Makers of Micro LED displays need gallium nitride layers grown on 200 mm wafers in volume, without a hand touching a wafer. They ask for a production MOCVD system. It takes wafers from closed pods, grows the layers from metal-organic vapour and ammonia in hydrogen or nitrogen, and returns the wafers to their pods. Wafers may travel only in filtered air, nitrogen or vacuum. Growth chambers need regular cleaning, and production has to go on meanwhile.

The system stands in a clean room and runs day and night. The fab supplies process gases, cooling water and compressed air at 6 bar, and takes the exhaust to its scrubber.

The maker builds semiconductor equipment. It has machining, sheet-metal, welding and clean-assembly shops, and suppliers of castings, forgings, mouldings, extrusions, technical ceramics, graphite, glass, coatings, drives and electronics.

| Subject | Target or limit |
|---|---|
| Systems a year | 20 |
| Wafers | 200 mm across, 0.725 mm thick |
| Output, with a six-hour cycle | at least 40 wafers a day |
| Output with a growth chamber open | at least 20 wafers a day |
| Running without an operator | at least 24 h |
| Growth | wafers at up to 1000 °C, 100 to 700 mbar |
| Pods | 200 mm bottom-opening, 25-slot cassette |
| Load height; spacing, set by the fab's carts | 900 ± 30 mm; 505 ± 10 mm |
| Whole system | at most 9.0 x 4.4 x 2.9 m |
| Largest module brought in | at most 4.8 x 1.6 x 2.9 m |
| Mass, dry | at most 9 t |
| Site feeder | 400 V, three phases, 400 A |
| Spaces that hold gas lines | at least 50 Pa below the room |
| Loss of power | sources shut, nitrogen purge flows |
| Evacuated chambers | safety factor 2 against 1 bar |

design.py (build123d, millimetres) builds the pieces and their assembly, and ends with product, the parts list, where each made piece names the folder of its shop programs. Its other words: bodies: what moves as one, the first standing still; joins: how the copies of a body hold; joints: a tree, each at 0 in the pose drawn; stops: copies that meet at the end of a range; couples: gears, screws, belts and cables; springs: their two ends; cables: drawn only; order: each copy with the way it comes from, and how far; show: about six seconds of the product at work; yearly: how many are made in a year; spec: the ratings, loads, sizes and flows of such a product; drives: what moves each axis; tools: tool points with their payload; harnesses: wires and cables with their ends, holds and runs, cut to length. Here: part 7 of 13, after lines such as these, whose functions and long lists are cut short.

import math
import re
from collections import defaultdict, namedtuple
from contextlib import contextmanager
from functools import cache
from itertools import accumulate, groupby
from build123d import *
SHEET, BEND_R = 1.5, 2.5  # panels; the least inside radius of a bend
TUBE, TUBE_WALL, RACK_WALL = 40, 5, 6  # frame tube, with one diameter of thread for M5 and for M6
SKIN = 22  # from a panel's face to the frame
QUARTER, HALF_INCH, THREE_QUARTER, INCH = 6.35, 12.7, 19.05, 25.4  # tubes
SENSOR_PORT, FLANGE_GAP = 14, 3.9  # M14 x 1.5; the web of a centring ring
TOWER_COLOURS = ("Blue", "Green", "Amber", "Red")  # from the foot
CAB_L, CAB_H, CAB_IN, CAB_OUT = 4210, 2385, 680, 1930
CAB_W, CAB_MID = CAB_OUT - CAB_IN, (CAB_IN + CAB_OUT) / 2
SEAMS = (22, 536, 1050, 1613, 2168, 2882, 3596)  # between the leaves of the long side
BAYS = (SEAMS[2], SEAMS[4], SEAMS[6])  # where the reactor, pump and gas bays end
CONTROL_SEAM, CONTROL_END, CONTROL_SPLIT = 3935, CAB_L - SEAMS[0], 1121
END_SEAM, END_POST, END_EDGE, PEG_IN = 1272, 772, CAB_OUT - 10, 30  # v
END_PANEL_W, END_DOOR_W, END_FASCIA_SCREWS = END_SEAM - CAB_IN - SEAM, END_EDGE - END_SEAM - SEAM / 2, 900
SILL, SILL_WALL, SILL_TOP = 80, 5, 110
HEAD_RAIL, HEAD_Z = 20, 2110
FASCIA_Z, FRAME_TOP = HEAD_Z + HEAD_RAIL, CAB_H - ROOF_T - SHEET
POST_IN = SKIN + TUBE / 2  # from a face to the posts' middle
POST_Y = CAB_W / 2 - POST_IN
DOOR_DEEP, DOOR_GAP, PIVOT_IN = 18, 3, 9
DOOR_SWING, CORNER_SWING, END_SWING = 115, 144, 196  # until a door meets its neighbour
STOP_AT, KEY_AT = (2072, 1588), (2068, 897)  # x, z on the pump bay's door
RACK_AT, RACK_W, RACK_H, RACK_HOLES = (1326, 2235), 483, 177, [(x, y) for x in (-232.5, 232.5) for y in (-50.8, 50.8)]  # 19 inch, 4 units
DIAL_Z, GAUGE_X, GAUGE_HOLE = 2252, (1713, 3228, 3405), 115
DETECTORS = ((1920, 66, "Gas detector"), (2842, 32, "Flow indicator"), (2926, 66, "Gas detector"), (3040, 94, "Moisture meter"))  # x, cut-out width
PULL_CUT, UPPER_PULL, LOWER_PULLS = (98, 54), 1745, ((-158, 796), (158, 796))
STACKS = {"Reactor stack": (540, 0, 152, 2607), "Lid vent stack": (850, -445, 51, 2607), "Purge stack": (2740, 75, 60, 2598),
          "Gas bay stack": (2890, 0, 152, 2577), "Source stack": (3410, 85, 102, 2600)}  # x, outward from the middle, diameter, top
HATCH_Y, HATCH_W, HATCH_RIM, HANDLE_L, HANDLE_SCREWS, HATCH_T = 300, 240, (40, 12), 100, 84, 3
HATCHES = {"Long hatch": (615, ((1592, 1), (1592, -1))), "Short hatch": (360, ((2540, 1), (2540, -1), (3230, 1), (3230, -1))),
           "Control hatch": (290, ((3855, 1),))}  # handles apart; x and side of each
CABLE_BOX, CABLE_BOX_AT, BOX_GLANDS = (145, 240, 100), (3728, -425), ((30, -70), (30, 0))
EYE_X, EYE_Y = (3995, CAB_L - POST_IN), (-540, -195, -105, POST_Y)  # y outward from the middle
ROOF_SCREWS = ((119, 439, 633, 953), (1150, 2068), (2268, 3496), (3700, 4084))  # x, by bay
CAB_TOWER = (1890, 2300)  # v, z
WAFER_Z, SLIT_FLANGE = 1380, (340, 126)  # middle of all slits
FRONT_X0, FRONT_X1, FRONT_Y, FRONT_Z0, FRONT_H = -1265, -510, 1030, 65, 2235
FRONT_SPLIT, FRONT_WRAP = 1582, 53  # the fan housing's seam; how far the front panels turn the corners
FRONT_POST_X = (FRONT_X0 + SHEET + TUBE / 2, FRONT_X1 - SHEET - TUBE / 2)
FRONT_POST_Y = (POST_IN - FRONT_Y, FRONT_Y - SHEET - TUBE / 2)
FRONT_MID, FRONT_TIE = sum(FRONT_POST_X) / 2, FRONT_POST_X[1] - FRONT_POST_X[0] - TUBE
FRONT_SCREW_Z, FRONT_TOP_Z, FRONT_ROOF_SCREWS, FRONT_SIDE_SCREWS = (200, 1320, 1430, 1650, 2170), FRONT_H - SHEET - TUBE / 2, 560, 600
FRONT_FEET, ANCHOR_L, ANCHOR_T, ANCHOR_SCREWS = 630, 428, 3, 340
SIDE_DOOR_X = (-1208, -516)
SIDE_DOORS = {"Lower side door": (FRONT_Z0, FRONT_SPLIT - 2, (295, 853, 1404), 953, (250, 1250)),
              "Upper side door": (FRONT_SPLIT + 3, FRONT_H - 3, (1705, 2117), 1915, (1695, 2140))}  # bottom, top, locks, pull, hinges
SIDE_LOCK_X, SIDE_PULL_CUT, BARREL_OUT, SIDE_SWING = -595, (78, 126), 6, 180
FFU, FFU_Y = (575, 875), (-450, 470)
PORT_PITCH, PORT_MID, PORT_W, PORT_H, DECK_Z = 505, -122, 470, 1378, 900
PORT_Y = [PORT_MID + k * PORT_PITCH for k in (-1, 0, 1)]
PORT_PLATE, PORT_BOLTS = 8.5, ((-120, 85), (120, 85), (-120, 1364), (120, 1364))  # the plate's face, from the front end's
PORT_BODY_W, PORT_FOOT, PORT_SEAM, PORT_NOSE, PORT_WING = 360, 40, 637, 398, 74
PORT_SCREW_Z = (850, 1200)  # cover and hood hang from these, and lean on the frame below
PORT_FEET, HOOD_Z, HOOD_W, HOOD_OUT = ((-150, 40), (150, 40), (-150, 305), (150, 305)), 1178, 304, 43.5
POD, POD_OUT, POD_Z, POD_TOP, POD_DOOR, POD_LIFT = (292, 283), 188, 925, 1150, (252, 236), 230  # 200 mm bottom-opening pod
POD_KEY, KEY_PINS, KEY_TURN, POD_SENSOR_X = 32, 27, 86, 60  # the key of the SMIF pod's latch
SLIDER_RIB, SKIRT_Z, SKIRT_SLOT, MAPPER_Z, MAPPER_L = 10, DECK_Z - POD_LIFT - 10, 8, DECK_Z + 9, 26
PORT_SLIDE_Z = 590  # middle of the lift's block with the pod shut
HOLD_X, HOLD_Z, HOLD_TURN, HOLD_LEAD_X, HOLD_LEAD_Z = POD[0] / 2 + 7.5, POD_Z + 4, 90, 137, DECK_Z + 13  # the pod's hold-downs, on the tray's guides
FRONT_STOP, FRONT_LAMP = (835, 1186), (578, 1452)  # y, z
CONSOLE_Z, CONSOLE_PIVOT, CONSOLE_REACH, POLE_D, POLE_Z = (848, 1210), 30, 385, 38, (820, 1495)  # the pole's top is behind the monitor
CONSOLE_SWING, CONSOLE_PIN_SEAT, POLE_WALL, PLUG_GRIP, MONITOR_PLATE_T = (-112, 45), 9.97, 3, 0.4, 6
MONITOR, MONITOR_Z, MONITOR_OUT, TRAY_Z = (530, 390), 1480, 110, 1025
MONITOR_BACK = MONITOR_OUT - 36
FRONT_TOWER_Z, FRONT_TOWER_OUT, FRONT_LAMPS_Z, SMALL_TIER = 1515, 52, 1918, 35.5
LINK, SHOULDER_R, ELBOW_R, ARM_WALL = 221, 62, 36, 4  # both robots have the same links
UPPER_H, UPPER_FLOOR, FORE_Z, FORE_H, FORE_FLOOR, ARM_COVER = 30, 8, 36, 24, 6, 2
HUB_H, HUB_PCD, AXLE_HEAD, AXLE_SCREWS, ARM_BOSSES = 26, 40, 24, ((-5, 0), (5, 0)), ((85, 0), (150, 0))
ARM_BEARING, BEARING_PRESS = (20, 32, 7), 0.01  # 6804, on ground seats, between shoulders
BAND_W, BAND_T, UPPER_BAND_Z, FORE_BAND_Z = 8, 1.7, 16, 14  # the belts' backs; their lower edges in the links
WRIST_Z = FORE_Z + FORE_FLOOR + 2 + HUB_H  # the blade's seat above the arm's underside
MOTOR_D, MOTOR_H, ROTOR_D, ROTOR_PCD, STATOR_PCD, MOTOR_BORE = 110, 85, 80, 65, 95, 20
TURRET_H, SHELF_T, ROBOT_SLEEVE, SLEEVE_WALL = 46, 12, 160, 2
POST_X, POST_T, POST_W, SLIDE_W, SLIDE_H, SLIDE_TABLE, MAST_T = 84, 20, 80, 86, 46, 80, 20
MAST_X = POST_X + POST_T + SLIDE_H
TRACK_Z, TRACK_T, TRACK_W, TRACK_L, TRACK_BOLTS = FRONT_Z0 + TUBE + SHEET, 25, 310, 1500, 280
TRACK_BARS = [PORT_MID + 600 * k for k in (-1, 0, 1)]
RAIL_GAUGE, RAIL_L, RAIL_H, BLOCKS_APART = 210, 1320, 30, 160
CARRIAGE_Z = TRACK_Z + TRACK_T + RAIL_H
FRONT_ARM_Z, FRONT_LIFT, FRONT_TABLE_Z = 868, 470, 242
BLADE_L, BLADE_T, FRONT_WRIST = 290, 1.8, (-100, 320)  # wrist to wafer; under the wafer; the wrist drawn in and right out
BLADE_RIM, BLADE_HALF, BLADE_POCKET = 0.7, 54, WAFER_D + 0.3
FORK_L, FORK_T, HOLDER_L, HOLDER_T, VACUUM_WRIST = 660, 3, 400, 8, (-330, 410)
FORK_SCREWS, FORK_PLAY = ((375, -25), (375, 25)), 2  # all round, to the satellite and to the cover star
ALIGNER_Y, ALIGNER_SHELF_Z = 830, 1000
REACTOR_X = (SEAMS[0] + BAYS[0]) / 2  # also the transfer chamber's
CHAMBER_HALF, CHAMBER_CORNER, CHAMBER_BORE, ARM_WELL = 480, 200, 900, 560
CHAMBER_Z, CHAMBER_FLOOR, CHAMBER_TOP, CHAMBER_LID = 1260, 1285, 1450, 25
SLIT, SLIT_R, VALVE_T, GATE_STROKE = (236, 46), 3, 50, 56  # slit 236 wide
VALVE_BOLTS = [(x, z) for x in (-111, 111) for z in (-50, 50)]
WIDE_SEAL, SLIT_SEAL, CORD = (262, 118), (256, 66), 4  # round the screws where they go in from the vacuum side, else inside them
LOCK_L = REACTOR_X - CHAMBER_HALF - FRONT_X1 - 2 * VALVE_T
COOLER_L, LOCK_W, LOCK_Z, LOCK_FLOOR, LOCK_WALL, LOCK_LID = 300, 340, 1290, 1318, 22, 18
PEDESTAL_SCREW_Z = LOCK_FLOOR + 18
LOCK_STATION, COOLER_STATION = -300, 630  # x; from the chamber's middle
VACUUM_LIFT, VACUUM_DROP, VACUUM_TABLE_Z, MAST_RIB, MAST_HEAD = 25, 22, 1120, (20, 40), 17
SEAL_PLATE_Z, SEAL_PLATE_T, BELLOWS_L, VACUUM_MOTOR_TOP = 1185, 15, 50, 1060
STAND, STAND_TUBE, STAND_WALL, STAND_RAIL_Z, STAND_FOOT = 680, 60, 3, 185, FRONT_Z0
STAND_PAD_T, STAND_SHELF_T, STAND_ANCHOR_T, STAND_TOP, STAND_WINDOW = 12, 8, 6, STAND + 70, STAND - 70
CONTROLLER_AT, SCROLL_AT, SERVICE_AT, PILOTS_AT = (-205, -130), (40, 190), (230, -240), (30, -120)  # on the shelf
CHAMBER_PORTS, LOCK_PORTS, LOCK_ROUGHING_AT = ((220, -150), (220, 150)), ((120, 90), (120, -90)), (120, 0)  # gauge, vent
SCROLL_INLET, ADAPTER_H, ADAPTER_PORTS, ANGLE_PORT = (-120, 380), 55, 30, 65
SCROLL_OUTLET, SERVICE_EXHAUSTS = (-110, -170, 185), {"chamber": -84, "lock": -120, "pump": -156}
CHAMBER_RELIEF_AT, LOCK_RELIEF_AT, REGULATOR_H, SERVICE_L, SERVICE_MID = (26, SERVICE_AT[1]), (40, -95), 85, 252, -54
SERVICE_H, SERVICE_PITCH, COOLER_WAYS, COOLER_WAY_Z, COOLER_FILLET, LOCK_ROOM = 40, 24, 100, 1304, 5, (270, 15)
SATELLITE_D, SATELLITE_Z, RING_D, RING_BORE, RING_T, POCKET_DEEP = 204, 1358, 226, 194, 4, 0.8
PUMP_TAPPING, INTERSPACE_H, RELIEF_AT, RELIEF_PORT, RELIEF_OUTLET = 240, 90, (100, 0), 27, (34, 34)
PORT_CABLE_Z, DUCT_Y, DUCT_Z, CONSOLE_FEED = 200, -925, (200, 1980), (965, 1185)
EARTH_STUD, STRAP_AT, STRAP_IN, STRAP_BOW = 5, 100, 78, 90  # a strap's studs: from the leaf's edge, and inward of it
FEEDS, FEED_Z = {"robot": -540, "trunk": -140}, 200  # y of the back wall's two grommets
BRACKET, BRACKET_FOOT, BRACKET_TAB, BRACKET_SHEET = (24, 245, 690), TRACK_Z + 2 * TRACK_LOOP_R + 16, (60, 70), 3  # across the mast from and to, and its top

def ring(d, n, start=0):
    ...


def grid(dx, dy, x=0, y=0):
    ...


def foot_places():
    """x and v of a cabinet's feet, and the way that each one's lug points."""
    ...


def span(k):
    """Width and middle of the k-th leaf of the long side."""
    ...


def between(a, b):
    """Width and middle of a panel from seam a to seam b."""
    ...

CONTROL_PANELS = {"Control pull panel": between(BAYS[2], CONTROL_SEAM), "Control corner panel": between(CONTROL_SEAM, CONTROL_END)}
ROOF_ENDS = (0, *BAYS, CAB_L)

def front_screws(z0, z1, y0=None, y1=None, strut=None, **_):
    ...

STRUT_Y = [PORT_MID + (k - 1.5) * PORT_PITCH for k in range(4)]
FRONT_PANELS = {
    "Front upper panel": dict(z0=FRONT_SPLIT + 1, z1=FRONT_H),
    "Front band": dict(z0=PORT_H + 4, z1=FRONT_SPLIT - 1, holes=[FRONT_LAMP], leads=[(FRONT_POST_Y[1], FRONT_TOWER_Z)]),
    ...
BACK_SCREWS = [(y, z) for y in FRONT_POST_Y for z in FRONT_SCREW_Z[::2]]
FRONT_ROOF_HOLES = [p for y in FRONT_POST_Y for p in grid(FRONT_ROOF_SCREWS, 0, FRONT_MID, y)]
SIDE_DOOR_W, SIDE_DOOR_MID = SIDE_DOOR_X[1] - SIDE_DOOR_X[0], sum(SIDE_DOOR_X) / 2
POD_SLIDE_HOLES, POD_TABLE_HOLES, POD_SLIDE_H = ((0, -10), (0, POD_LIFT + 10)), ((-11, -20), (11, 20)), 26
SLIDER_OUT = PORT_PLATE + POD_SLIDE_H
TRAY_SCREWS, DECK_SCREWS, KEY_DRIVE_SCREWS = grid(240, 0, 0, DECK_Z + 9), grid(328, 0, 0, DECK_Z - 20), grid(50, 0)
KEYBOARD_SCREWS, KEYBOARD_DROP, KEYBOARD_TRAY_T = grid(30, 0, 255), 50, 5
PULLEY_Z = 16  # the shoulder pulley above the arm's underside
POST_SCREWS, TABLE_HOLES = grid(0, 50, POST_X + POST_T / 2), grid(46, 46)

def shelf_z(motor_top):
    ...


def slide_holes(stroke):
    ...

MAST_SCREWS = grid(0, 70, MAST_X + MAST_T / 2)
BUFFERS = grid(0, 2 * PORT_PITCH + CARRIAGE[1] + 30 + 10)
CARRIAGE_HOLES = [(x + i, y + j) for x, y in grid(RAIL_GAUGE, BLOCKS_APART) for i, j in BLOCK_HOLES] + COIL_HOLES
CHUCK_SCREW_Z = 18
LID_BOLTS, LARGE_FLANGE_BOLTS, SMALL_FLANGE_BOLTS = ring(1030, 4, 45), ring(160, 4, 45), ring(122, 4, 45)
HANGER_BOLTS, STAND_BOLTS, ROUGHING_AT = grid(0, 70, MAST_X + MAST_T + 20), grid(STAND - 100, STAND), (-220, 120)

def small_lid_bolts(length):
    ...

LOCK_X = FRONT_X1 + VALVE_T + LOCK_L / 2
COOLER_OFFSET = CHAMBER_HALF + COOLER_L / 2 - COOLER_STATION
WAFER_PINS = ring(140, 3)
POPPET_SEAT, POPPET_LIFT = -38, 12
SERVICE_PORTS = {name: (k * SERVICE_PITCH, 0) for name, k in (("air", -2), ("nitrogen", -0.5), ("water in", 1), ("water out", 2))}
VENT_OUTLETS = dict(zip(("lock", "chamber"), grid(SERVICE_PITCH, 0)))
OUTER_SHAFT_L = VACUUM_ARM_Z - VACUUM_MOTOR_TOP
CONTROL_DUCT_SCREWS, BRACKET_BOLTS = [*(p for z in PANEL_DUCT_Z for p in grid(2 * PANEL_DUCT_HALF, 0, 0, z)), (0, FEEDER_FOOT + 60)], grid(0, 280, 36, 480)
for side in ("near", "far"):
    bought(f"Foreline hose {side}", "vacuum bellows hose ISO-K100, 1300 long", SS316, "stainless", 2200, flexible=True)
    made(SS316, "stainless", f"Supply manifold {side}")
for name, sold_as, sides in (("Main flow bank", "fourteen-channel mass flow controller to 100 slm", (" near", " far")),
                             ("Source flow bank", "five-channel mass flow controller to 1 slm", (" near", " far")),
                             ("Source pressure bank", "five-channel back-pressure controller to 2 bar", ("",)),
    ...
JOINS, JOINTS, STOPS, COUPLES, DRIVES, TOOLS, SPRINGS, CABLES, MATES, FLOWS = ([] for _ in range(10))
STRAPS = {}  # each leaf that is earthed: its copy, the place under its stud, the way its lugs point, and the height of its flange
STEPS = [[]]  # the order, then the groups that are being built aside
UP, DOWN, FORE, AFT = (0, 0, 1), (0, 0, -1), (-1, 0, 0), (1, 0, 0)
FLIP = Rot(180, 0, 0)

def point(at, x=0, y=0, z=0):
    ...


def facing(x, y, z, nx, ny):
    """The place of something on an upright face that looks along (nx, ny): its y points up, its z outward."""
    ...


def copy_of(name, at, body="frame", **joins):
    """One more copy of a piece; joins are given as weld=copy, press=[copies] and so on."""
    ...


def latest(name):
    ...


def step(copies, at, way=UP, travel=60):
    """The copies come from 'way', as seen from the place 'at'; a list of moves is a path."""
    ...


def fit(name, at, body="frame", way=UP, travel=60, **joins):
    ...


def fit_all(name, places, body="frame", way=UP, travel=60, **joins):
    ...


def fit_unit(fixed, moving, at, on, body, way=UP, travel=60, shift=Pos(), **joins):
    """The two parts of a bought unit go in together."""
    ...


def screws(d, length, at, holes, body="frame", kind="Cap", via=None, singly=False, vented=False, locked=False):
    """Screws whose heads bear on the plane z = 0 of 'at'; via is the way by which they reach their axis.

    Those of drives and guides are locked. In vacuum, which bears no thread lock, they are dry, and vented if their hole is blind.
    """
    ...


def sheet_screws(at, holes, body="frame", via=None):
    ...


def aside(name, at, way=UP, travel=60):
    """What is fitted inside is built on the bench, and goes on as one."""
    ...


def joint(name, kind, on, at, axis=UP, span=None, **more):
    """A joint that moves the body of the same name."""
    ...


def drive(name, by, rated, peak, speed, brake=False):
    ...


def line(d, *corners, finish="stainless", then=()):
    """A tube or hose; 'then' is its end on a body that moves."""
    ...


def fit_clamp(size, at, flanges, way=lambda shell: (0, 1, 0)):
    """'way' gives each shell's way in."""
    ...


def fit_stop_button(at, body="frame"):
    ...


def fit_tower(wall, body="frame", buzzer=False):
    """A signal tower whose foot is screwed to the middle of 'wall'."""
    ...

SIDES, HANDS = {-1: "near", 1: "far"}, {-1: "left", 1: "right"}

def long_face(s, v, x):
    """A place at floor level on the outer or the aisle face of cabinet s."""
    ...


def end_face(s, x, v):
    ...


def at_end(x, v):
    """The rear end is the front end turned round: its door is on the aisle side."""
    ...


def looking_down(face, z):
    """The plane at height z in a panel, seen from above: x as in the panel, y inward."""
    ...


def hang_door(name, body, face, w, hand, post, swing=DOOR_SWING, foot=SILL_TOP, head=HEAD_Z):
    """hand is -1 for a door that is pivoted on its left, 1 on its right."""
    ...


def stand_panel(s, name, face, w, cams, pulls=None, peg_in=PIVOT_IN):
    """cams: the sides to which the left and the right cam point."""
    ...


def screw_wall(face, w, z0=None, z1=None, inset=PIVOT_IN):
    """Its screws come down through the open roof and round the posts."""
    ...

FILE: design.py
def fit_fascias(s, head_bar):
    """Control bay panels, and the fascias with their instruments."""
    side = SIDES[s]
    rear = end_face(s, CAB_L, at_end(CAB_L, (CAB_IN + END_SEAM) / 2))
    fit("Rear wall", rear)
    screw_wall(rear, END_PANEL_W, SILL_TOP, HEAD_Z, PEG_IN)
    for name, x in (("Front fascia", 0), ("Rear fascia", CAB_L)):
        fit(name, end_face(s, x, CAB_MID))
        screws(5, 10, looking_down(end_face(s, x, CAB_MID), FASCIA_Z + SHEET), grid(END_FASCIA_SCREWS, 0, 0, 12), kind="Button")
    fit_tower(end_face(s, CAB_L, CAB_TOWER[0]) * Pos(0, CAB_TOWER[1]) * Rot(0, 0, 180), buzzer=True)
    w, x = between(BAYS[2], CONTROL_END)
    lower = fit("Control lower panel", long_face(s, CAB_OUT, x))
    screw_wall(long_face(s, CAB_OUT, x), w, SILL_TOP)
    fit_all("Flush pull", [long_face(s, CAB_OUT, x) * Pos(*p) for p in LOWER_PULLS], snap=lower)
    for name, (_, x) in CONTROL_PANELS.items():
        face = long_face(s, CAB_OUT, x)
        upper = fit(name, face, travel=80)
        sheet_screws(looking_down(face, CONTROL_SPLIT + SHEET), [(0, 12)], via=[(0, 90, 0), (0, 0, 1300)])
        if name == "Control pull panel":
            fit("Flush pull", face * Pos(0, UPPER_PULL), snap=upper)
    fit_all("Reactor fascia", [long_face(s, CAB_OUT, span(k)[1]) for k in (0, 1)], travel=80)
    pump, gas = (fit(f"{bay} fascia {side}", long_face(s, CAB_OUT, between(*BAYS[k : k + 2])[1]), travel=80) for k, bay in enumerate(("Pump", "Gas")))

    def dial(x, z=DIAL_Z):
        return long_face(s, CAB_OUT, x) * Pos(0, z)

    fit("Gas monitor", dial(*RACK_AT), travel=260)
    for x in GAUGE_X:
        fit("Extraction gauge", dial(x), snap=pump if x < BAYS[1] else gas)
    for x, _, name in DETECTORS:
        fit(name, dial(x), travel=140, snap=pump if x < BAYS[1] else gas)
    fit("Light bar", dial((SKIN + BAYS[0]) / 2, HEAD_Z + HEAD_RAIL / 2), glue=head_bar)

def fit_roof(s):
    side = SIDES[s]
    top = Pos(0, s * CAB_MID, CAB_H)
    for k, name in enumerate((f"Reactor roof {side}", "Pump roof", f"Gas roof {side}", f"Control roof {side}")):
        a, b = ROOF_ENDS[k : k + 2]
        with aside(f"{side} roof {k + 1}", top):
            sheet = fit(name, top)
            for duct, (x, y, d, _) in STACKS.items():
                if a < x < b:
                    pipe = fit(duct, top * Pos(x, s * y), weld=sheet)
                    if d == STACKS["Reactor stack"][2]:
                        fit("Stack flange", top * Pos(x, s * y), travel=240, weld=[sheet, pipe])
            if a < CABLE_BOX_AT[0] < b:
                box_at = top * Pos(CABLE_BOX_AT[0], s * CABLE_BOX_AT[1], CABLE_BOX[2])
                box = fit("Cable box", box_at, weld=sheet)
                fit_all("Cable grommet", [box_at * Pos(*p) for p in BOX_GLANDS], snap=box)
        screws(5, 10, top, [p for x in ROOF_SCREWS[k] for p in grid(0, 2 * POST_Y, x)], kind="Button")
        for lid, (apart, places) in HATCHES.items():
            for at in [top * Pos(x, s * outward * HATCH_Y) for x, outward in places if a < x < b]:
                fit(lid, at)
                fit_all("Hatch handle", [at * Pos(x, 0, HATCH_T) for x, _ in grid(apart, 0)])
    fit_all("Eye bolt", [top * Pos(x, s * y) for x in EYE_X for y in EYE_Y], travel=25)


def hang_cabinet_doors(s, posts):
    side, outer, leaves = SIDES[s], CAB_OUT - POST_IN, {}
    for k, name, pulls in ((1, "Reactor panel", None), (2, "Pump panel", "Bright finger pull")):
        stand_panel(s, name, long_face(s, CAB_OUT, span(k)[1]), span(k)[0], (-1, 1), pulls)
    stand_panel(s, "End panel", end_face(s, 0, (CAB_IN + END_SEAM) / 2), END_PANEL_W, (-s, -s), "Black finger pull", PEG_IN)
    for x, u, end in ((0, POST_IN, "front"), (CAB_L, CAB_L - POST_IN, "rear")):
        face = end_face(s, x, at_end(x, END_EDGE - END_DOOR_W / 2))
        hang_door(f"End door {HANDS[-s]}", f"{side} {end} door", face, END_DOOR_W, -s, posts[u, at_end(x, END_SEAM)], END_SWING)
    for k, name, body, pivot in ((0, "Reactor door", "reactor", -1), (3, "Pump door", "pump", 1), (4, "Gas door", "gas", -1), (5, "Gas door", "source", 1)):
        post = posts[SEAMS[k + (pivot < 0)], outer]
        w, x = span(k)
        leaves[body] = hang_door(f"{name} {HANDS[-s * pivot]}", f"{side} {body} door", long_face(s, CAB_OUT, x), w, -s * pivot, post, DOOR_SWING if k else CORNER_SWING)
    fit_stop_button(long_face(s, CAB_OUT, STOP_AT[0]) * Pos(0, STOP_AT[1]), f"{side} pump door")
    key = long_face(s, CAB_OUT, KEY_AT[0]) * Pos(0, KEY_AT[1])
    fit("Key plate", key * Rot(0, 0, 90 - 90 * s) * Pos(-10, 0), f"{side} pump door", glue=leaves["pump"])
    fit("Key switch", key * Pos(0, 0, 3), f"{side} pump door")
    fit("Button nut", key, f"{side} pump door", DOWN, 100)


def fit_cabinet_feet(s):
    fit_all("Levelling foot", [Pos(x, s * v) * Rot(0, 0, s * turn) for x, v, turn in foot_places()], way=DOWN, travel=110)


def front_face(y, z=0):
    return facing(FRONT_X0, y, z, -1, 0)


def build_front_end_frame():
    low, top = FRONT_Z0 + TUBE / 2, FRONT_TOP_Z
    xs, ys = FRONT_POST_X, FRONT_POST_Y
    sills = [fit("Port rail", Pos(xs[0], 0, low))]
    bars = fit_all("Base bar", [Pos(FRONT_MID, y, low) for y in TRACK_BARS], weld=sills[0])
    sills.append(fit("Front end rail", Pos(xs[1], 0, low), weld=bars))
    posts = {(x, y): fit("Front end post", Pos(x, y), weld=rail) for x, rail in zip(xs, sills) for y in ys}
    struts = fit_all("Port strut", [Pos(xs[0], y) for y in STRUT_Y], weld=sills[0])
    fit("Port rail", Pos(xs[0], 0, PORT_BOLTS[2][1]), weld=[*struts, *(posts[xs[0], y] for y in ys)])
    fit("Perforated floor", Pos(0, 0, FRONT_Z0 + TUBE), weld=[*bars, sills[1]])
    for y in ys:
        ends = [posts[x, y] for x in xs]
        fit("Base bar", Pos(FRONT_MID, y, low), weld=ends)
        for z in (FRONT_SPLIT, top) if y < 0 else (ALIGNER_SHELF_Z - TUBE / 2, FRONT_SPLIT, top):
            fit("Front end tie", Pos(FRONT_MID, y, z), weld=ends)
    rails = [fit("Front end rail", Pos(x, 0, FRONT_SPLIT), weld=[posts[x, y] for y in ys]) for x in xs]
    deck = fit("Filter deck", Pos(0, 0, FRONT_SPLIT + TUBE / 2), weld=rails)
    for x in xs:
        fit("Front end rail", Pos(x, 0, top), weld=[posts[x, y] for y in ys])
    fit_all("Wide foot", [Pos(*p) for y in ys for p in grid(FRONT_FEET, 0, FRONT_MID, y)], way=DOWN, travel=90)
    fit_all("Fan filter unit", [Pos(FRONT_MID, y, FRONT_SPLIT + TUBE / 2 + SHEET) for y in FFU_Y], travel=20, rests=deck)
    return posts


def pod_held(*ports, turn=HOLD_TURN):
    return {f"pod {port} {hand} hold-down": turn for port in ports for hand in HANDS.values()}


def fit_load_port(k):
    at, lift, latch = front_face(PORT_Y[k]), f"pod lift {k + 1}", f"pod latch {k + 1}"
    key_at = looking_down(at, DECK_Z - 12) * Pos(0, -POD_OUT) * FLIP
    behind = at * Pos(0, 0, -SHEET) * Rot(0, 180, 0)
    with aside(f"load port {k + 1}", at):
        fit("Port plate", at)
        slide = at * Pos(0, PORT_SLIDE_Z, PORT_PLATE)
        actuator = fit_unit("Pod lift actuator", "Pod lift table", slide, "frame", lift)
        screws(5, 16, behind * Pos(0, PORT_SLIDE_Z), POD_SLIDE_HOLES, locked=True)
        deck = fit("Port deck", at)
        screws(8, 30, behind, DECK_SCREWS, locked=True)
        key = fit_unit("Pod latch motor", "Pod latch key", key_at, "frame", latch, travel=40)
        fit("Pod sensor", looking_down(at, POD_Z - 14.5) * Pos(POD_SENSOR_X, -POD_OUT), way=DOWN, travel=30)
        fit("Port keypad", at * Pos(0, DECK_Z, PORT_NOSE - 26), way=(0, 1, 0), travel=20, glue=deck)
        wire_port_deck(k + 1, at)
        with aside(f"pod tray {k + 1}", at, (0, 1, 0), 400):
            fit("Port slider", at * Pos(0, 0, SLIDER_OUT), lift)
            tray = fit("Pod tray", at, lift)
            fit("Pod skirt", at, lift, (0, -1, 0), weld=tray)
            fit("Mapping sensor", at * Pos(0, MAPPER_Z, SLIDER_OUT + 5), lift, [(0, 0, 40), (0, 60, 0)])
            screws(6, 20, at * Pos(0, 0, SLIDER_OUT) * Rot(0, 180, 0), TRAY_SCREWS, lift, locked=True)
            for s, hand in HANDS.items():
                finger, seat = f"pod {k + 1} {hand} hold-down", looking_down(at, HOLD_Z) * Pos(s * HOLD_X, -POD_OUT) * Rot(0, 0, 90 + 90 * s)
                drive(finger, fit_unit("Hold down case", "Hold down finger", seat, lift, finger, travel=30, shift=Rot(0, 0, -90 * s)), 0.1, 0.2, 180, brake=True)
                joint(finger, "hinge", lift, seat * Pos(0, 0, 5), (0, 0, s), (0, HOLD_TURN))
            leads = last_put()
        screws(4, 12, at * Pos(0, PORT_SLIDE_Z, SLIDER_OUT + 5), POD_TABLE_HOLES, lift, locked=True)
        wire_pod_tray(k + 1, at, lift, leads)
    screws(6, 16, at * Pos(0, 0, PORT_PLATE), PORT_BOLTS)
    joint(latch, "hinge", "frame", key_at * Pos(0, 0, 15), span=(0, KEY_TURN))
    drive(latch, key, 1.5, 2.5, 90)
    joint(lift, "slide", "frame", slide, (0, 1, 0), (0, POD_LIFT), after={**pod_held(k + 1), latch: KEY_TURN})
    drive(lift, actuator, 150, 300, 80, brake=True)
    TOOLS.append({"on": tray, "at": point(at, 0, POD_Z - 8, POD_OUT + POD[1] / 2 - 10), "payload_kg": 2})
    return deck, tray


def cover_load_port(k):
    at = front_face(PORT_Y[k])
    with aside(f"port cover {k + 1}", at, travel=420):
        apron = fit("Port apron", at)
        cheeks = [fit(f"Port cheek {HANDS[s]}", at, way=(s, 0, 0), weld=apron) for s in (-1, 1)]
        fit("Port head cover", at, way=(0, 1, 0), weld=cheeks)
        for s, cheek in zip((-1, 1), cheeks):
            fit_all("Port foot", [looking_down(at, PORT_FOOT) * Pos(x, -out) for x, out in PORT_FEET if s * x > 0], way=DOWN, glue=cheek)
    fit("Port hood", at, way=(0, 1, 0), travel=500)
    for s in (-1, 1):
        screws(4, 10, at * Pos(s * PORT_W / 2, 0, PORT_PLATE - 5) * Rot(0, 90 * s, 0), [(0, z) for z in PORT_SCREW_Z], kind="Button", locked=True)


def load_pod(k, deck, tray):
    at = looking_down(front_face(PORT_Y[k]), POD_Z) * Pos(0, -POD_OUT)
    door = fit("Pod door", at, rests=deck)
    cassette = fit("Cassette", at, rests=door)
    fit("Pod shell", at, f"pod lift {k + 1}", travel=240, rests=tray)
    return cassette


def fit_back_wall():
    """With the box and the side door's switch on its posts."""
    back, post_x = facing(FRONT_X1, 0, 0, 1, 0), FRONT_POST_X[1] - TUBE / 2
    fit("Front end box", facing(post_x, FRONT_POST_Y[1], CONSOLE_Z[0], -1, 0), travel=20)
    fit("Door sensor", facing(post_x, FRONT_POST_Y[0], CONSOLE_Z[1], -1, 0), travel=20)
    with aside("back wall", back, travel=20):
        wall = fit("Front end back wall", back)
        add_duct(fit("Cable duct", back * Pos(DUCT_Y, 0), weld=wall), [(-50, 50, DUCT_Z[0] - 100, DUCT_Z[1] + 90, 0, 60)])
    screws(5, 10, back, BACK_SCREWS, kind="Button")
    fit_all("Cable grommet", [back * Pos(y, FEED_Z) for y in FEEDS.values()], travel=20, snap=wall)


def close_front_end():
    panels = {}
    for name, sizes in FRONT_PANELS.items():
        panels[name] = fit(name, Pos(), way=FORE)
        screws(5, 10, front_face(0), [(-y, z) for y, z in front_screws(**sizes)], kind="Button")
    fit_stop_button(front_face(*FRONT_STOP))
    fit("Amber pilot lamp", front_face(*FRONT_LAMP), snap=panels["Front band"])
    fit("Console grommet", front_face(*CONSOLE_FEED), travel=20, snap=panels["Front left panel"])
    fit_anchor(facing(FRONT_MID, SKIN - FRONT_Y, 0, 0, -1))

    def side(x, z=0):
        return facing(x, -FRONT_Y, z, 0, -1)

    for (name, (foot, _, locks, pull, hinges)), jamb in zip(SIDE_DOORS.items(), ("Front right panel", "Front upper panel")):
        body = name.lower()
        leaf = fit(name, side(SIDE_DOOR_MID), body)
        barrels = [side(SIDE_DOOR_X[0] - 2, z) * Pos(0, 0, BARREL_OUT) for z in hinges]
        for at in barrels:  # each half is welded to its sheet before that is coated, and not at this step
            JOINS.append([fit_unit("Hinge pin half", "Hinge socket half", at, "frame", body, weld=panels[jamb])[1], leaf, "weld"])
        fit("Door pull", side(SIDE_LOCK_X, pull), body, snap=leaf)
        STRAPS[body] = leaf, looking_down(side(SIDE_DOOR_X[0] + STRAP_AT), foot) * Pos(0, PIVOT_IN), -1, SHEET
        catches = {f"{body} lock {n + 1}": side(SIDE_LOCK_X, z) for n, z in enumerate(locks)}
        joint(body, "hinge", "frame", barrels[0], (0, -1, 0), (0, SIDE_SWING), after=dict.fromkeys(catches, 90), holds_by="hand", lifts_off=True)
        for lock, at in catches.items():
            fit("Door lock", at, body, snap=leaf)
            fit("Door lock cam", at, lock, [(0, 0, -70), (-480 if lock == "lower side door lock 1" else -100, 0, 0), (0, 600, 0) if body.startswith("upper") else (0, 0, -2100)])
            joint(lock, "hinge", body, at, DOWN, (0, 90), holds_by="hand")  # a key turns it against the lock's own friction
    earth_strap("lower side door", latest("Perforated floor"), TUBE + SHEET, STRAP_IN + 25)
    earth_strap("upper side door", latest("Filter deck"), FRONT_SPLIT + TUBE / 2 + SHEET - SIDE_DOORS["Upper side door"][0])


def close_far_side():
    far = facing(0, FRONT_Y, 0, 0, -1)
    fit("Front end side wall", far, way=DOWN)
    screws(5, 10, facing(FRONT_MID, FRONT_Y, FRONT_TOP_Z, 0, 1), grid(FRONT_SIDE_SCREWS, 0), kind="Button")
    fit_anchor(facing(FRONT_MID, FRONT_Y, 0, 0, 1))
    fit("Front end roof", Pos(0, 0, FRONT_H))
    screws(5, 10, Pos(0, 0, FRONT_H), FRONT_ROOF_HOLES, kind="Button")


def fit_anchor(at):
    fit("Anchor angle", at)
    screws(8, 20, at * Pos(0, FRONT_Z0 + TUBE / 2, 3), grid(ANCHOR_SCREWS, 0))


def fit_console():
    y = FRONT_POST_Y[1]
    pivot = Pos(FRONT_X0 - CONSOLE_PIVOT, y) * Rot(0, 0, 180)
    pole_at = pivot * Pos(CONSOLE_REACH, 0)
    brackets = fit_all("Console bracket", [pivot * Pos(0, 0, z) for z in CONSOLE_Z], way=AFT)
    screws(5, 16, front_face(y) * Pos(0, 0, 6), [p for z in CONSOLE_Z for p in grid(0, 64, 0, z)], locked=True)
    tray_at = pole_at * Pos(0, 0, TRAY_Z)
    with aside("console frame", pivot, AFT):
        pole = fit("Console pole", pole_at, "console")
        fit("Keyboard knuckle", tray_at, "console", DOWN, 300, weld=pole)
        mount = fit("Monitor mount", pole_at * Pos(0, 0, MONITOR_Z), "console", travel=100, weld=pole)
        fit("Monitor plate", pole_at * Pos(0, 0, MONITOR_Z), "console", AFT, weld=mount)
        fit_all("Console arm", [pivot * Pos(0, 0, z) for z in CONSOLE_Z], "console", FORE, weld=pole)
    for z, bracket in zip(CONSOLE_Z, brackets):
        fit("Console pin", pivot * Pos(0, 0, z - 25), press=bracket)
    fit("Pole plug", pole_at * Pos(0, 0, POLE_Z[0]), "console", DOWN, 20, press=pole)
    fit("Monitor", pole_at * Pos(MONITOR_OUT, 0, MONITOR_Z), "console", AFT)
    screws(4, 12, pole_at * Pos(MONITOR_BACK - MONITOR_PLATE_T, 0, MONITOR_Z) * Rot(0, -90, 0), grid(100, 100), "console", locked=True)
    fit("Keyboard arm", tray_at, "console", AFT)
    screws(6, 20, tray_at * Pos(42, 0) * Rot(0, 90, 0), grid(32, 0), "console", locked=True)
    tray = fit("Keyboard tray", tray_at * Pos(0, 0, -KEYBOARD_DROP), "console", AFT, 100)
    screws(5, 16, tray_at * Pos(0, 0, KEYBOARD_TRAY_T - KEYBOARD_DROP), KEYBOARD_SCREWS, "console", locked=True)
    fit("Keyboard", tray_at * Pos(381, 0, KEYBOARD_TRAY_T - KEYBOARD_DROP), "console", travel=10, rests=tray)
    joint("console", "hinge", "frame", pivot * Pos(0, 0, CONSOLE_Z[0]), span=CONSOLE_SWING, holds_by="hand")  # the friction of its weight keeps it there
    tower = Pos(FRONT_X0, y, FRONT_TOWER_Z) * Rot(0, 0, 180)
    fit("Small tower pole", tower, way=AFT)
    for k, colour in enumerate(TOWER_COLOURS):
        fit(f"{colour} small tier", Pos(FRONT_X0 - FRONT_TOWER_OUT, y, FRONT_LAMPS_Z + k * SMALL_TIER), travel=20)


def arm_angle(wrist):
    """How far the upper arm has turned from square to the line of reach, with the wrist so far out."""
    return math.degrees(math.asin(wrist / (2 * LINK)))


def fit_arm_hub(at, axle, on, body, floor):
    """A hub on its bearings and axle, at the end of a link."""
    seat = at * Pos(0, 0, floor + 2)
    with aside(body + " hub", at):
        hub = fit("Vacuum hub pulley" if "vacuum" in on else "Hub pulley", seat, body)
        rings = [fit_unit("Arm bearing outer", "Arm bearing inner", seat * Pos(0, 0, z), body, on, way, press=hub)[1]
                 for z, way in ((0, DOWN), (HUB_H - ARM_BEARING[2], UP))]
        pin = fit(axle[0], axle[1] * Pos(LINK, 0, floor + 2), on, press=rings)
    screws(4, 12, axle[1] * Pos(LINK, 0, 4) * FLIP, AXLE_SCREWS, on, vented="vacuum" in on, locked="vacuum" not in on)
    return hub, pin


def lay_band(name, at, body):
    band = copy_of(name, at, body)
    STEPS[-1].append({"put": [band], "in_place": "wound"})
    return band


def fit_arm(robot, at, wrist):
    """The arm on its drive, reaching along x of 'at'. Belts, or in vacuum steel bands, keep the wrist on that line, and the blade along it."""
    reach, elbow, hand = (f"{robot} {name}" for name in ("reach", "elbow", "wrist"))
    bend, vacuum = 90 - arm_angle(wrist[0]), "vacuum" in robot
    upper = at * Rot(0, 0, bend)
    fore = upper * Pos(LINK, 0, FORE_Z) * Rot(0, 0, -2 * bend)
    tip = fore * Pos(LINK, 0) * Rot(0, 0, bend)
    with aside(robot + " upper arm", at):
        fit("Upper arm", upper, reach)
        elbow_hub, elbow_axle = fit_arm_hub(fore * Pos(0, 0, -FORE_Z), ("Vacuum axle pulley" if vacuum else "Elbow axle pulley", upper), reach, elbow, UPPER_FLOOR)
    screws(5, 14, upper * Pos(0, 0, UPPER_FLOOR), ring(ROTOR_PCD, 3), reach, locked=not vacuum)
    pulley = fit("Vacuum shoulder pulley" if vacuum else "Shoulder pulley", at * Pos(0, 0, PULLEY_Z), robot + " turn")
    screws(4, 12, at * Pos(0, 0, PULLEY_Z + 4), AXLE_SCREWS, robot + " turn", vented=vacuum, locked=not vacuum)
    upper_band = lay_band("Upper steel band" if vacuum else "Upper band", upper * Pos(0, 0, UPPER_BAND_Z), reach)
    fit("Upper arm cover", upper * Pos(0, 0, UPPER_H), reach)
    screws(4, 10, upper * Pos(0, 0, UPPER_H + ARM_COVER), ARM_BOSSES, reach, "Button", vented=vacuum, locked=not vacuum)
    with aside(robot + " forearm", at):
        fit("Forearm", fore, elbow)
        wrist_hub, _ = fit_arm_hub(tip, ("Wrist axle", fore), elbow, hand, FORE_FLOOR)
    screws(4, 16 if vacuum else 12, fore * Pos(0, 0, FORE_FLOOR), ring(HUB_PCD, 3), elbow, vented=vacuum, locked=not vacuum)
    fore_band = lay_band("Fore steel band" if vacuum else "Fore band", fore * Pos(0, 0, FORE_BAND_Z), elbow)
    fit("Forearm cover", fore * Pos(0, 0, FORE_H), elbow)
    screws(4, 10, fore * Pos(0, 0, FORE_H + ARM_COVER), ARM_BOSSES, elbow, "Button", vented=vacuum, locked=not vacuum)
    joint(reach, "hinge", robot + " turn", at, DOWN, (0, arm_angle(wrist[1]) - arm_angle(wrist[0])))
    joint(elbow, "hinge", reach, fore)
    joint(hand, "hinge", elbow, tip, DOWN)
    COUPLES.append({"follows": elbow, "drive": reach, "ratio": 2, "between": [elbow_hub, pulley], "belt": upper_band})
    COUPLES.append({"follows": hand, "drive": elbow, "ratio": 0.5, "between": [wrist_hub, elbow_axle], "belt": fore_band})
    return tip * Pos(0, 0, WRIST_Z - FORE_Z)


def stack_motors(robot, mast, at, wrist, post=None):
    """Shelf, turning motor, turret and reaching motor; 'at' is the top of the stack. Gives the shelf and its place."""
    lift, turn, reach = (f"{robot} {name}" for name in ("lift", "turn", "reach"))
    base = mast * Pos(0, 0, shelf_z(at.position.Z))
    turret = at * Pos(0, 0, -MOTOR_H - TURRET_H)
    shelf = fit("Motor shelf", base, lift)
    lower = fit_unit("Torque motor stator", "Torque motor rotor", base, lift, turn, shift=base.inverse() * turret * Pos(0, 0, -MOTOR_H))
    screws(5, 12, base * Pos(0, 0, -6) * FLIP, ring(STATOR_PCD, 3), lift, locked=True)
    with aside(robot + " turret", at):
        fit("Turret", turret, turn)
        upper = fit_unit("Torque motor stator", "Torque motor rotor", at * Pos(0, 0, -MOTOR_H), turn, reach, shift=Rot(0, 0, 90 - arm_angle(wrist[0])))
        under = turret * Pos(0, 0, TURRET_H - 6) * FLIP
        screws(5, 12, under, ring(STATOR_PCD, 3), turn, locked=True)
        post()
        screws(4, 12, under, AXLE_SCREWS, turn, locked=True)
    screws(5, 12, turret * Pos(0, 0, 6), ring(ROTOR_PCD, 3, 60), turn, locked=True)
    joint(turn, "hinge", lift, turret, span=TURN_SPAN[robot])
    drive(turn, lower, 3, 9, 120)
    drive(reach, upper, 3, 9, 90)
    return shelf, base


TURN_SPAN = {"front robot": (-260, 80), "vacuum robot": (-125, 215)}


def slide_face(mast, z):
    """Where a lift's slide lies on its mast, looking at the robot's axis."""
    return mast * facing(MAST_X, 0, z, -1, 0)


def fit_lift_slide(name, mast, z, stroke, on, body, drawn=0):
    slide = slide_face(mast, z - drawn)
    unit = fit_unit(f"{name} lift actuator", f"{name} lift table", slide, on, body, shift=Pos(0, drawn))
    screws(6, 20, slide * Pos(0, 0, -13) * Rot(0, 180, 0), slide_holes(stroke), on, locked=True)
    joint(body, "slide", on, slide_face(mast, z), (0, 1, 0), (-drawn, stroke - drawn))
    return unit


def fit_front_robot():
    bed = Pos(FRONT_MID, PORT_MID, TRACK_Z + TRACK_T)
    with aside("front robot", bed, [(0, 0, 10), (0, -1800, 0)]):
        build_front_robot(bed)
    screws(8, 30, bed * Pos(0, -PORT_MID, -10), [p for y in TRACK_BARS for p in grid(TRACK_BOLTS, 0, 0, y)], via=[(0, 0, 100), (0, -1700, 0)], locked=True)


def build_front_robot(bed):
    fit("Rail plate", bed)
    for x, _ in grid(RAIL_GAUGE, 0):
        at = bed * Pos(x, 0)
        step([copy_of("Track rail", at), *(copy_of("Track block", at * Pos(*p), "track") for p in grid(0, BLOCKS_APART))], at)
    motor = fit_unit("Magnet track", "Track motor coil", bed * Pos(0, 0, -10), "frame", "track")
    buffers = fit_all("Track buffer", [bed * Pos(*p) for p in BUFFERS], travel=30)
    mast, lift = Pos(FRONT_MID, PORT_MID) * Rot(0, 0, -90), "front robot lift"
    with aside("robot column", bed):
        carriage = fit("Track carriage", bed * Pos(0, 0, RAIL_H), "track")
        fit("Front mast", mast, "track")
        screws(8, 25, mast * Pos(0, 0, CARRIAGE_Z + 8) * FLIP, MAST_SCREWS, "track", locked=True)
        travel = PORT_PITCH + 5
        joint("track", "slide", "frame", bed * Pos(0, 0, RAIL_H), (0, 1, 0), (-travel, travel))
        actuator = fit_lift_slide("Front", mast, FRONT_TABLE_Z, FRONT_LIFT, "track", lift)
    screws(5, 12, bed * Pos(0, 0, RAIL_H + 7), CARRIAGE_HOLES, "track", locked=True)
    STOPS.extend({"joint": "track", "at": s * travel, "between": [carriage, buffer]} for s, buffer in zip((-1, 1), buffers))
    drive("track", motor, 210, 450, 800)
    drive(lift, actuator, 700, 2100, 250, brake=True)
    fit("Front lift post", mast, lift, FORE)
    screws(6, 20, slide_face(mast, FRONT_TABLE_Z) * Pos(0, 0, SLIDE_H + 10), TABLE_HOLES, lift, locked=True)
    top = Pos(FRONT_MID, PORT_MID, FRONT_ARM_Z) * Rot(0, 0, 180)
    with aside("front robot drive", top):
        shelf, base = stack_motors("front robot", mast, top, FRONT_WRIST, lambda: fit("Centre post", top * Pos(0, 0, -MOTOR_H), "front robot turn", travel=110))
    screws(8, 25, base * Pos(0, 0, -3), POST_SCREWS, lift, locked=True)
    wire_reach_motor()
    fit("Motor sleeve", base, lift, travel=260, rests=shelf)
    bracket = mast * facing(MAST_X + MAST_T, 0, 0, 1, 0)
    fit("Cable bracket", bracket, "track")
    screws(5, 12, bracket * Pos(0, 0, BRACKET_SHEET), BRACKET_BOLTS, "track", locked=True)
    hand = fit_arm("front robot", top, FRONT_WRIST)
    blade = fit("Wafer blade", hand, "front robot wrist")
    screws(4, 10, hand * Pos(0, 0, BLADE_T + BLADE_RIM), ring(HUB_PCD, 3), "front robot wrist", "Button", locked=True)
    fit("Wafer", hand * Pos(BLADE_L, 0, BLADE_T), "front robot wrist", rests=blade)
    TOOLS.append({"on": blade, "at": point(hand, BLADE_L - 30, 0, BLADE_T), "payload_kg": 0.15})


def fit_aligner():
    at = Pos(FRONT_MID, ALIGNER_Y, ALIGNER_SHELF_Z)
    fit("Aligner shelf", at)
    screws(5, 16, Pos(FRONT_MID, FRONT_POST_Y[1], ALIGNER_SHELF_Z + 8), grid(FRONT_ROOF_SCREWS, 0), locked=True)
    motor = fit_unit("Aligner motor", "Aligner motor shaft", at, "frame", "aligner", DOWN)
    fit("Aligner chuck", at, "aligner")
    fit("Chuck screw", at * facing(9.5, 0, CHUCK_SCREW_Z, 1, 0), "aligner", travel=10)
    fit("Edge sensor", at * Pos(0, 0, 8))
    joint("aligner", "hinge", "frame", at)
    drive("aligner", motor, 0.32, 1, 360)


def fit_seal(name, at, cord=CORD, body="frame"):
    """An O-ring in its groove in the face z = 0 of 'at'."""
    return fit(name, at * Pos(0, 0, -0.375 * cord), body, travel=15)


def on_shelf(at):
    return Pos(REACTOR_X + at[0], at[1], STAND_RAIL_Z + STAND_TUBE / 2 + STAND_SHELF_T)


SCROLL_JOINT = on_shelf(SCROLL_AT) * Pos(SCROLL_INLET[0], 0, SCROLL_INLET[1] + FLANGE_GAP / 2)


def build_transfer_stand():
    centre = Pos(REACTOR_X, 0)
    corners = [centre * Pos(x, y) * Rot(0, 0, 0 if x > 0 else 180) for x, y in ring(STAND * math.sqrt(2), 4, 45)]
    legs, rails = [], []
    for k, at in enumerate(corners):
        legs.append(fit("Stand leg", at, weld=rails[-1:]))
        fit("Stand pad", at * Pos(0, 0, STAND_FOOT), way=DOWN, weld=legs[k])
        rail_at = centre * Rot(0, 0, 90 * k) * Pos(0, STAND / 2, STAND_RAIL_Z)
        rails.append(fit("Stand rail", rail_at, way=(0, 1, 0), travel=80, weld=[legs[k], legs[0]] if k == 3 else legs[k]))
    fit("Stand top", centre * Pos(0, 0, CHAMBER_Z - STAND_PAD_T), weld=legs)
    shelf = fit("Stand shelf", on_shelf((0, 0)) * Pos(0, 0, -STAND_SHELF_T), way=[(0, 0, 10), (0, 800, 0)], weld=rails[::2])
    fit_all("Stand anchor", [facing(REACTOR_X - (STAND + STAND_TUBE) / 2, y, 0, -1, 0) for y in (-220, 220)], weld=rails[1])
    fit("Service block", on_shelf(SERVICE_AT), weld=shelf)
    fit_all("Wide foot", corners, way=DOWN, travel=90)
    fit("Robot controller", on_shelf(CONTROLLER_AT))
    fit("Pilot terminal", on_shelf(PILOTS_AT))
    fit("Vent regulator", REGULATOR_AT, way=DOWN, travel=20)
    pump = fit("Scroll pump", on_shelf(SCROLL_AT))
    fit("KF40 ring", SCROLL_JOINT)
    fit_clamp("KF40", SCROLL_JOINT, [pump, fit("Roughing adapter", SCROLL_JOINT * Pos(0, 0, FLANGE_GAP / 2))])

def fit_vacuum_robot():
    mast, lift = Pos(REACTOR_X, 0), "vacuum robot lift"
    top = mast * Pos(0, 0, VACUUM_MOTOR_TOP) * Rot(0, 0, -90)
    rotor = top * Rot(0, 0, 90 - arm_angle(VACUUM_WRIST[0]))
    plate_at, under = mast * Pos(0, 0, SEAL_PLATE_Z), mast * Pos(0, 0, CHAMBER_Z)

    def fit_feedthrough():
        step([copy_of("Coaxial seal housing", plate_at, lift), copy_of("Coaxial outer shaft", rotor, "vacuum robot reach"),
              copy_of("Coaxial inner shaft", top * Pos(0, 0, -MOTOR_H), "vacuum robot turn")], top, travel=110)
        screws(5, 12, rotor * Pos(0, 0, 6), ring(ROTOR_PCD, 3), "vacuum robot reach", singly=True, locked=True)

    with aside("vacuum robot drive", mast, DOWN, 120):
        shelf, base = stack_motors("vacuum robot", mast, top, VACUUM_WRIST, fit_feedthrough)
        threaded = last_put()
        fit("Motor sleeve", base, lift, travel=500, rests=shelf)
        fit("Vacuum lift post", mast, lift, AFT)
        screws(8, 25, base * Pos(0, 0, -SHELF_T) * FLIP, POST_SCREWS, lift, locked=True)
        with aside("bellows", mast, travel=160):
            plate = fit("Seal plate", plate_at, lift)
            bellows = fit("Lift bellows", plate_at * Pos(0, 0, SEAL_PLATE_T), lift, weld=plate)
            fit("Bellows flange", under)
            fit_seal("Small flange seal", plate_at * FLIP, body=lift)
        screws(6, 20, plate_at * Pos(0, 0, -12) * FLIP, SMALL_FLANGE_BOLTS, lift, singly=True, locked=True)
        screws(8, 30, plate_at * Pos(0, 0, SEAL_PLATE_T), POST_SCREWS, lift, locked=True)  # last: the post floats to where the registers put the stack
        with aside("vacuum lift", mast, AFT):
            fit("Vacuum mast", mast)
            actuator = fit_lift_slide("Vacuum", mast, VACUUM_TABLE_Z, VACUUM_LIFT, "frame", lift, VACUUM_DROP)
        screws(6, 20, slide_face(mast, VACUUM_TABLE_Z) * Pos(0, 0, SLIDE_H + 10), TABLE_HOLES, lift, via=[(0, 0, 10), (200, 0, 0)], locked=True)
        fit_seal("Large flange seal", under)
    screws(8, 30, under * Pos(0, 0, -MAST_HEAD) * FLIP, HANGER_BOLTS, locked=True)
    for s in (-1, 1):  # between the stand's legs
        screws(6, 20, under * Pos(0, 0, -10) * FLIP, [(x, y) for x, y in LARGE_FLANGE_BOLTS if s * y > 0], via=[(0, 0, 10), (0, 150 * s, 0), (900, 0, 0)], locked=True)
    drive(lift, actuator, 1400, 4200, 25, brake=True)
    SPRINGS.append({"copy": bellows, "from": [lift, point(plate_at, z=SEAL_PLATE_T)], "to": ["frame", point(under, z=-10)]})
    hand = fit_arm("vacuum robot", top * Pos(0, 0, OUTER_SHAFT_L), VACUUM_WRIST)
    wrist = "vacuum robot wrist"
    fit("Fork holder", hand, wrist)
    screws(4, 16, hand * Pos(0, 0, HOLDER_T), ring(HUB_PCD, 3), wrist, vented=True)
    fork = fit("Ring fork", hand * Pos(0, 0, HOLDER_T - FORK_T), wrist)
    screws(4, 8, hand * Pos(0, 0, HOLDER_T), FORK_SCREWS, wrist, "Button")
    carrier = fit("Carrier ring", hand * Pos(FORK_L, 0, HOLDER_T), wrist, rests=fork)
    fit("Wafer", hand * Pos(FORK_L, 0, HOLDER_T + RING_T - POCKET_DEEP), wrist, rests=carrier)
    wire_vacuum_robot(threaded)
    TOOLS.append({"on": fork, "at": point(hand, FORK_L, RING_D / 2 - 4, HOLDER_T), "payload_kg": 0.3})


def fit_valve(name, at):
    unit = fit_unit("Slit valve", "Slit gate", at, "frame", name, (0, 1, 0), 400)
    joint(name, "slide", "frame", at * Pos(0, 0, VALVE_T / 2), (0, -1, 0), (0, GATE_STROKE))
    drive(name, unit, 600, 700, 56)


def close_small_chamber(at, length, station, kind, pins=False):
    pedestal = fit("Ring pedestal", at * Pos(station, 0), travel=150)
    screws(8, 30, at * Pos(station, 0, PEDESTAL_SCREW_Z), [(0, 0)], vented=True)
    if pins:
        fit_all("Wafer pin", [at * Pos(station + x, y) for x, y in WAFER_PINS], rests=pedestal)
    top = at * Pos(0, 0, CHAMBER_TOP)
    fit_seal(f"{kind} lid seal", top)
    fit(f"{kind} lid", top)
    screws(8, 30, top * Pos(0, 0, LOCK_LID), small_lid_bolts(length), vented=True)


def build_transfer_module():
    centre = Pos(REACTOR_X, 0)
    faces = {way: centre * facing(way[0] * CHAMBER_HALF, way[1] * CHAMBER_HALF, WAFER_Z, *way) for way in ((0, -1), (0, 1), (-1, 0), (1, 0))}
    within = Pos(0, 0, -LOCK_WALL) * FLIP
    build_transfer_stand()
    chamber = fit("Transfer chamber", centre)
    screws(8, 25, centre * Pos(0, 0, CHAMBER_Z - STAND_PAD_T) * FLIP, STAND_BOLTS, locked=True)
    for face in faces.values():
        fit_seal("Valve seal", face)
    for way, name in (((0, -1), "near gate"), ((0, 1), "far gate"), ((-1, 0), "lock inner gate")):
        fit_valve(name, faces[way])
    cooler = centre * Pos(CHAMBER_HALF + COOLER_L / 2, 0) * Rot(0, 0, 180)
    fit("Cooling chamber", cooler, way=FORE)
    for face in faces.values():
        screws(8, 30, face * within, VALVE_BOLTS, vented=True)
    lock_at = Pos(LOCK_X, 0)
    ends = [lock_at * facing(s * LOCK_L / 2, 0, WAFER_Z, s, 0) for s in (-1, 1)]
    with aside("load lock", lock_at, [(-20, 0, 0), (0, 0, 200)]):
        lock = fit("Load lock", lock_at)
        for end in ends:
            fit_seal("Valve seal", end)
    screws(8, 30, ends[1] * within, VALVE_BOLTS, vented=True)
    fit_valve("lock outer gate", ends[0])
    screws(8, 30, ends[0] * within, VALVE_BOLTS, vented=True)
    close_small_chamber(lock_at, LOCK_L, LOCK_STATION - LOCK_X, "Lock", pins=True)
    close_small_chamber(cooler, COOLER_L, COOLER_OFFSET, "Cooler")
    fit_vacuum_robot()
    top = centre * Pos(0, 0, CHAMBER_TOP)
    fit_seal("Transfer lid seal", top)
    fit("Transfer lid", top)
    screws(8, 40, top * Pos(0, 0, CHAMBER_LID), LID_BOLTS)
    MATES.append([chamber, "slit 200", point(faces[1, 0]), [1, 0, 0]])
    MATES.append([chamber, "KF40 port", point(centre, *ROUGHING_AT, CHAMBER_Z), [0, 0, -1]])
    MATES.append([lock, "KF40 port", point(lock_at, *LOCK_ROUGHING_AT, LOCK_Z), [0, 0, -1]])


ROUGHING = {"chamber": Pos(REACTOR_X, 0) * Pos(*ROUGHING_AT, CHAMBER_Z), "lock": Pos(LOCK_X, 0) * Pos(*LOCK_ROUGHING_AT, LOCK_Z) * Rot(0, 0, 180)}
GAUGES, VENTS = ({"chamber": Pos(REACTOR_X, 0) * Pos(*a, CHAMBER_Z), "lock": Pos(LOCK_X, 0) * Pos(*b, LOCK_Z)} for a, b in zip(CHAMBER_PORTS, LOCK_PORTS))
RELIEFS = {"chamber": Pos(REACTOR_X, 0) * Pos(*CHAMBER_RELIEF_AT, CHAMBER_Z) * FLIP, "lock": Pos(LOCK_X, 0) * Pos(*LOCK_RELIEF_AT, LOCK_Z) * Rot(0, 0, -90) * FLIP}
REGULATOR_AT = on_shelf(SERVICE_AT) * Pos(*SERVICE_PORTS["nitrogen"], SERVICE_H) * FLIP


def pipe_transfer_module():
    """Lock and transfer chamber are each pumped, vented with nitrogen, relieved and gauged; the cooler takes water."""
    for name, at in ROUGHING.items():
        body = f"{name} roughing valve"
        fit("KF40 ring", at * Pos(0, 0, -FLANGE_GAP / 2), way=DOWN, travel=20)
        drive(body, fit_unit("Roughing valve", "Roughing poppet", at, "frame", body, DOWN, 20), 400, 500, 40)
        joint(body, "slide", "frame", at * Pos(0, 0, -120), DOWN, (0, POPPET_LIFT))
        for unit, port in (("Vacuum gauge", GAUGES[name]), ("Vent valve", VENTS[name])):
            fit(unit, port, way=[(0, 0, -40), (900, 0, 0)] if name == "chamber" else DOWN, travel=20)
    (x, near, top), (_, far, _) = (point(SCROLL_JOINT, *p, FLANGE_GAP / 2 + ADAPTER_H) for p in grid(0, ADAPTER_PORTS))
    _, y, z = port = point(ROUGHING["chamber"], 55, 0, -ANGLE_PORT)
    line(INCH, port, (x, y, z), (x, y, 860), (x, near, 740), (x, near, top))
    drop, y, z = point(ROUGHING["lock"], 140, 0, -ANGLE_PORT)
    line(INCH, point(ROUGHING["lock"], 55, 0, -ANGLE_PORT), (drop, y, z), (drop, y, 920), (drop, far, 920), (x, far, 920), (x, far, top))
    exhausts = {name: point(on_shelf(SERVICE_AT), x, 0, SERVICE_H) for name, x in SERVICE_EXHAUSTS.items()}
    (x, y, z), outlet = exhausts["pump"], point(on_shelf(SCROLL_AT), *SCROLL_OUTLET)
    line(INCH, *stepped(outlet, ("y", y + 40)), (x, y, outlet[2]), (x, y, z))
    for name, at in RELIEFS.items():
        fit("Relief valve", at, way=[(0, 0, 260), (0, 700, 0) if name == "chamber" else (700, 0, 0)])
        (x, y, z), outlet = exhausts[name], point(at, RELIEF_OUTLET[0], 0, RELIEF_OUTLET[1])
        line(INCH, *stepped(outlet, ("y", y), *[("z", 1095)] * (name == "lock"), ("x", x), ("z", z)))

    def service(name, z=None):
        x, y, top = point(on_shelf(SERVICE_AT), *SERVICE_PORTS[name], SERVICE_H)
        return x, y, z or top

    for name, z, lane in (("chamber", 700, -100), ("lock", 1040, -200)):
        x, y, end = point(VENTS[name], z=-60)
        outlet, start = stepped(point(REGULATOR_AT, *VENT_OUTLETS[name], -REGULATOR_H), ("z", z))
        line(QUARTER, outlet, start, *[(start[0], lane, z), (x, lane, z)] * (name == "lock"), (x, y, z), (x, y, end))
    ways, side = [REACTOR_X + CHAMBER_HALF + COOLER_L / 2 + x for x, _ in grid(COOLER_WAYS, 0)], LOCK_W / 2
    for name, x, z in zip(("water in", "water out"), ways, (440, 400)):
        y = SERVICE_AT[1]
        line(10, service(name), service(name, z), (x, y, z), (x, y, COOLER_WAY_Z), (x, -side, COOLER_WAY_Z))
    line(10, *[(x, y, COOLER_WAY_Z) for x, y in ((ways[0], side), (ways[0], side + 50), (ways[1], side + 50), (ways[1], side))])


def reactor_place(s):
    return Pos(REACTOR_X, s * CAB_MID) * Rot(0, 0, -90 * s)
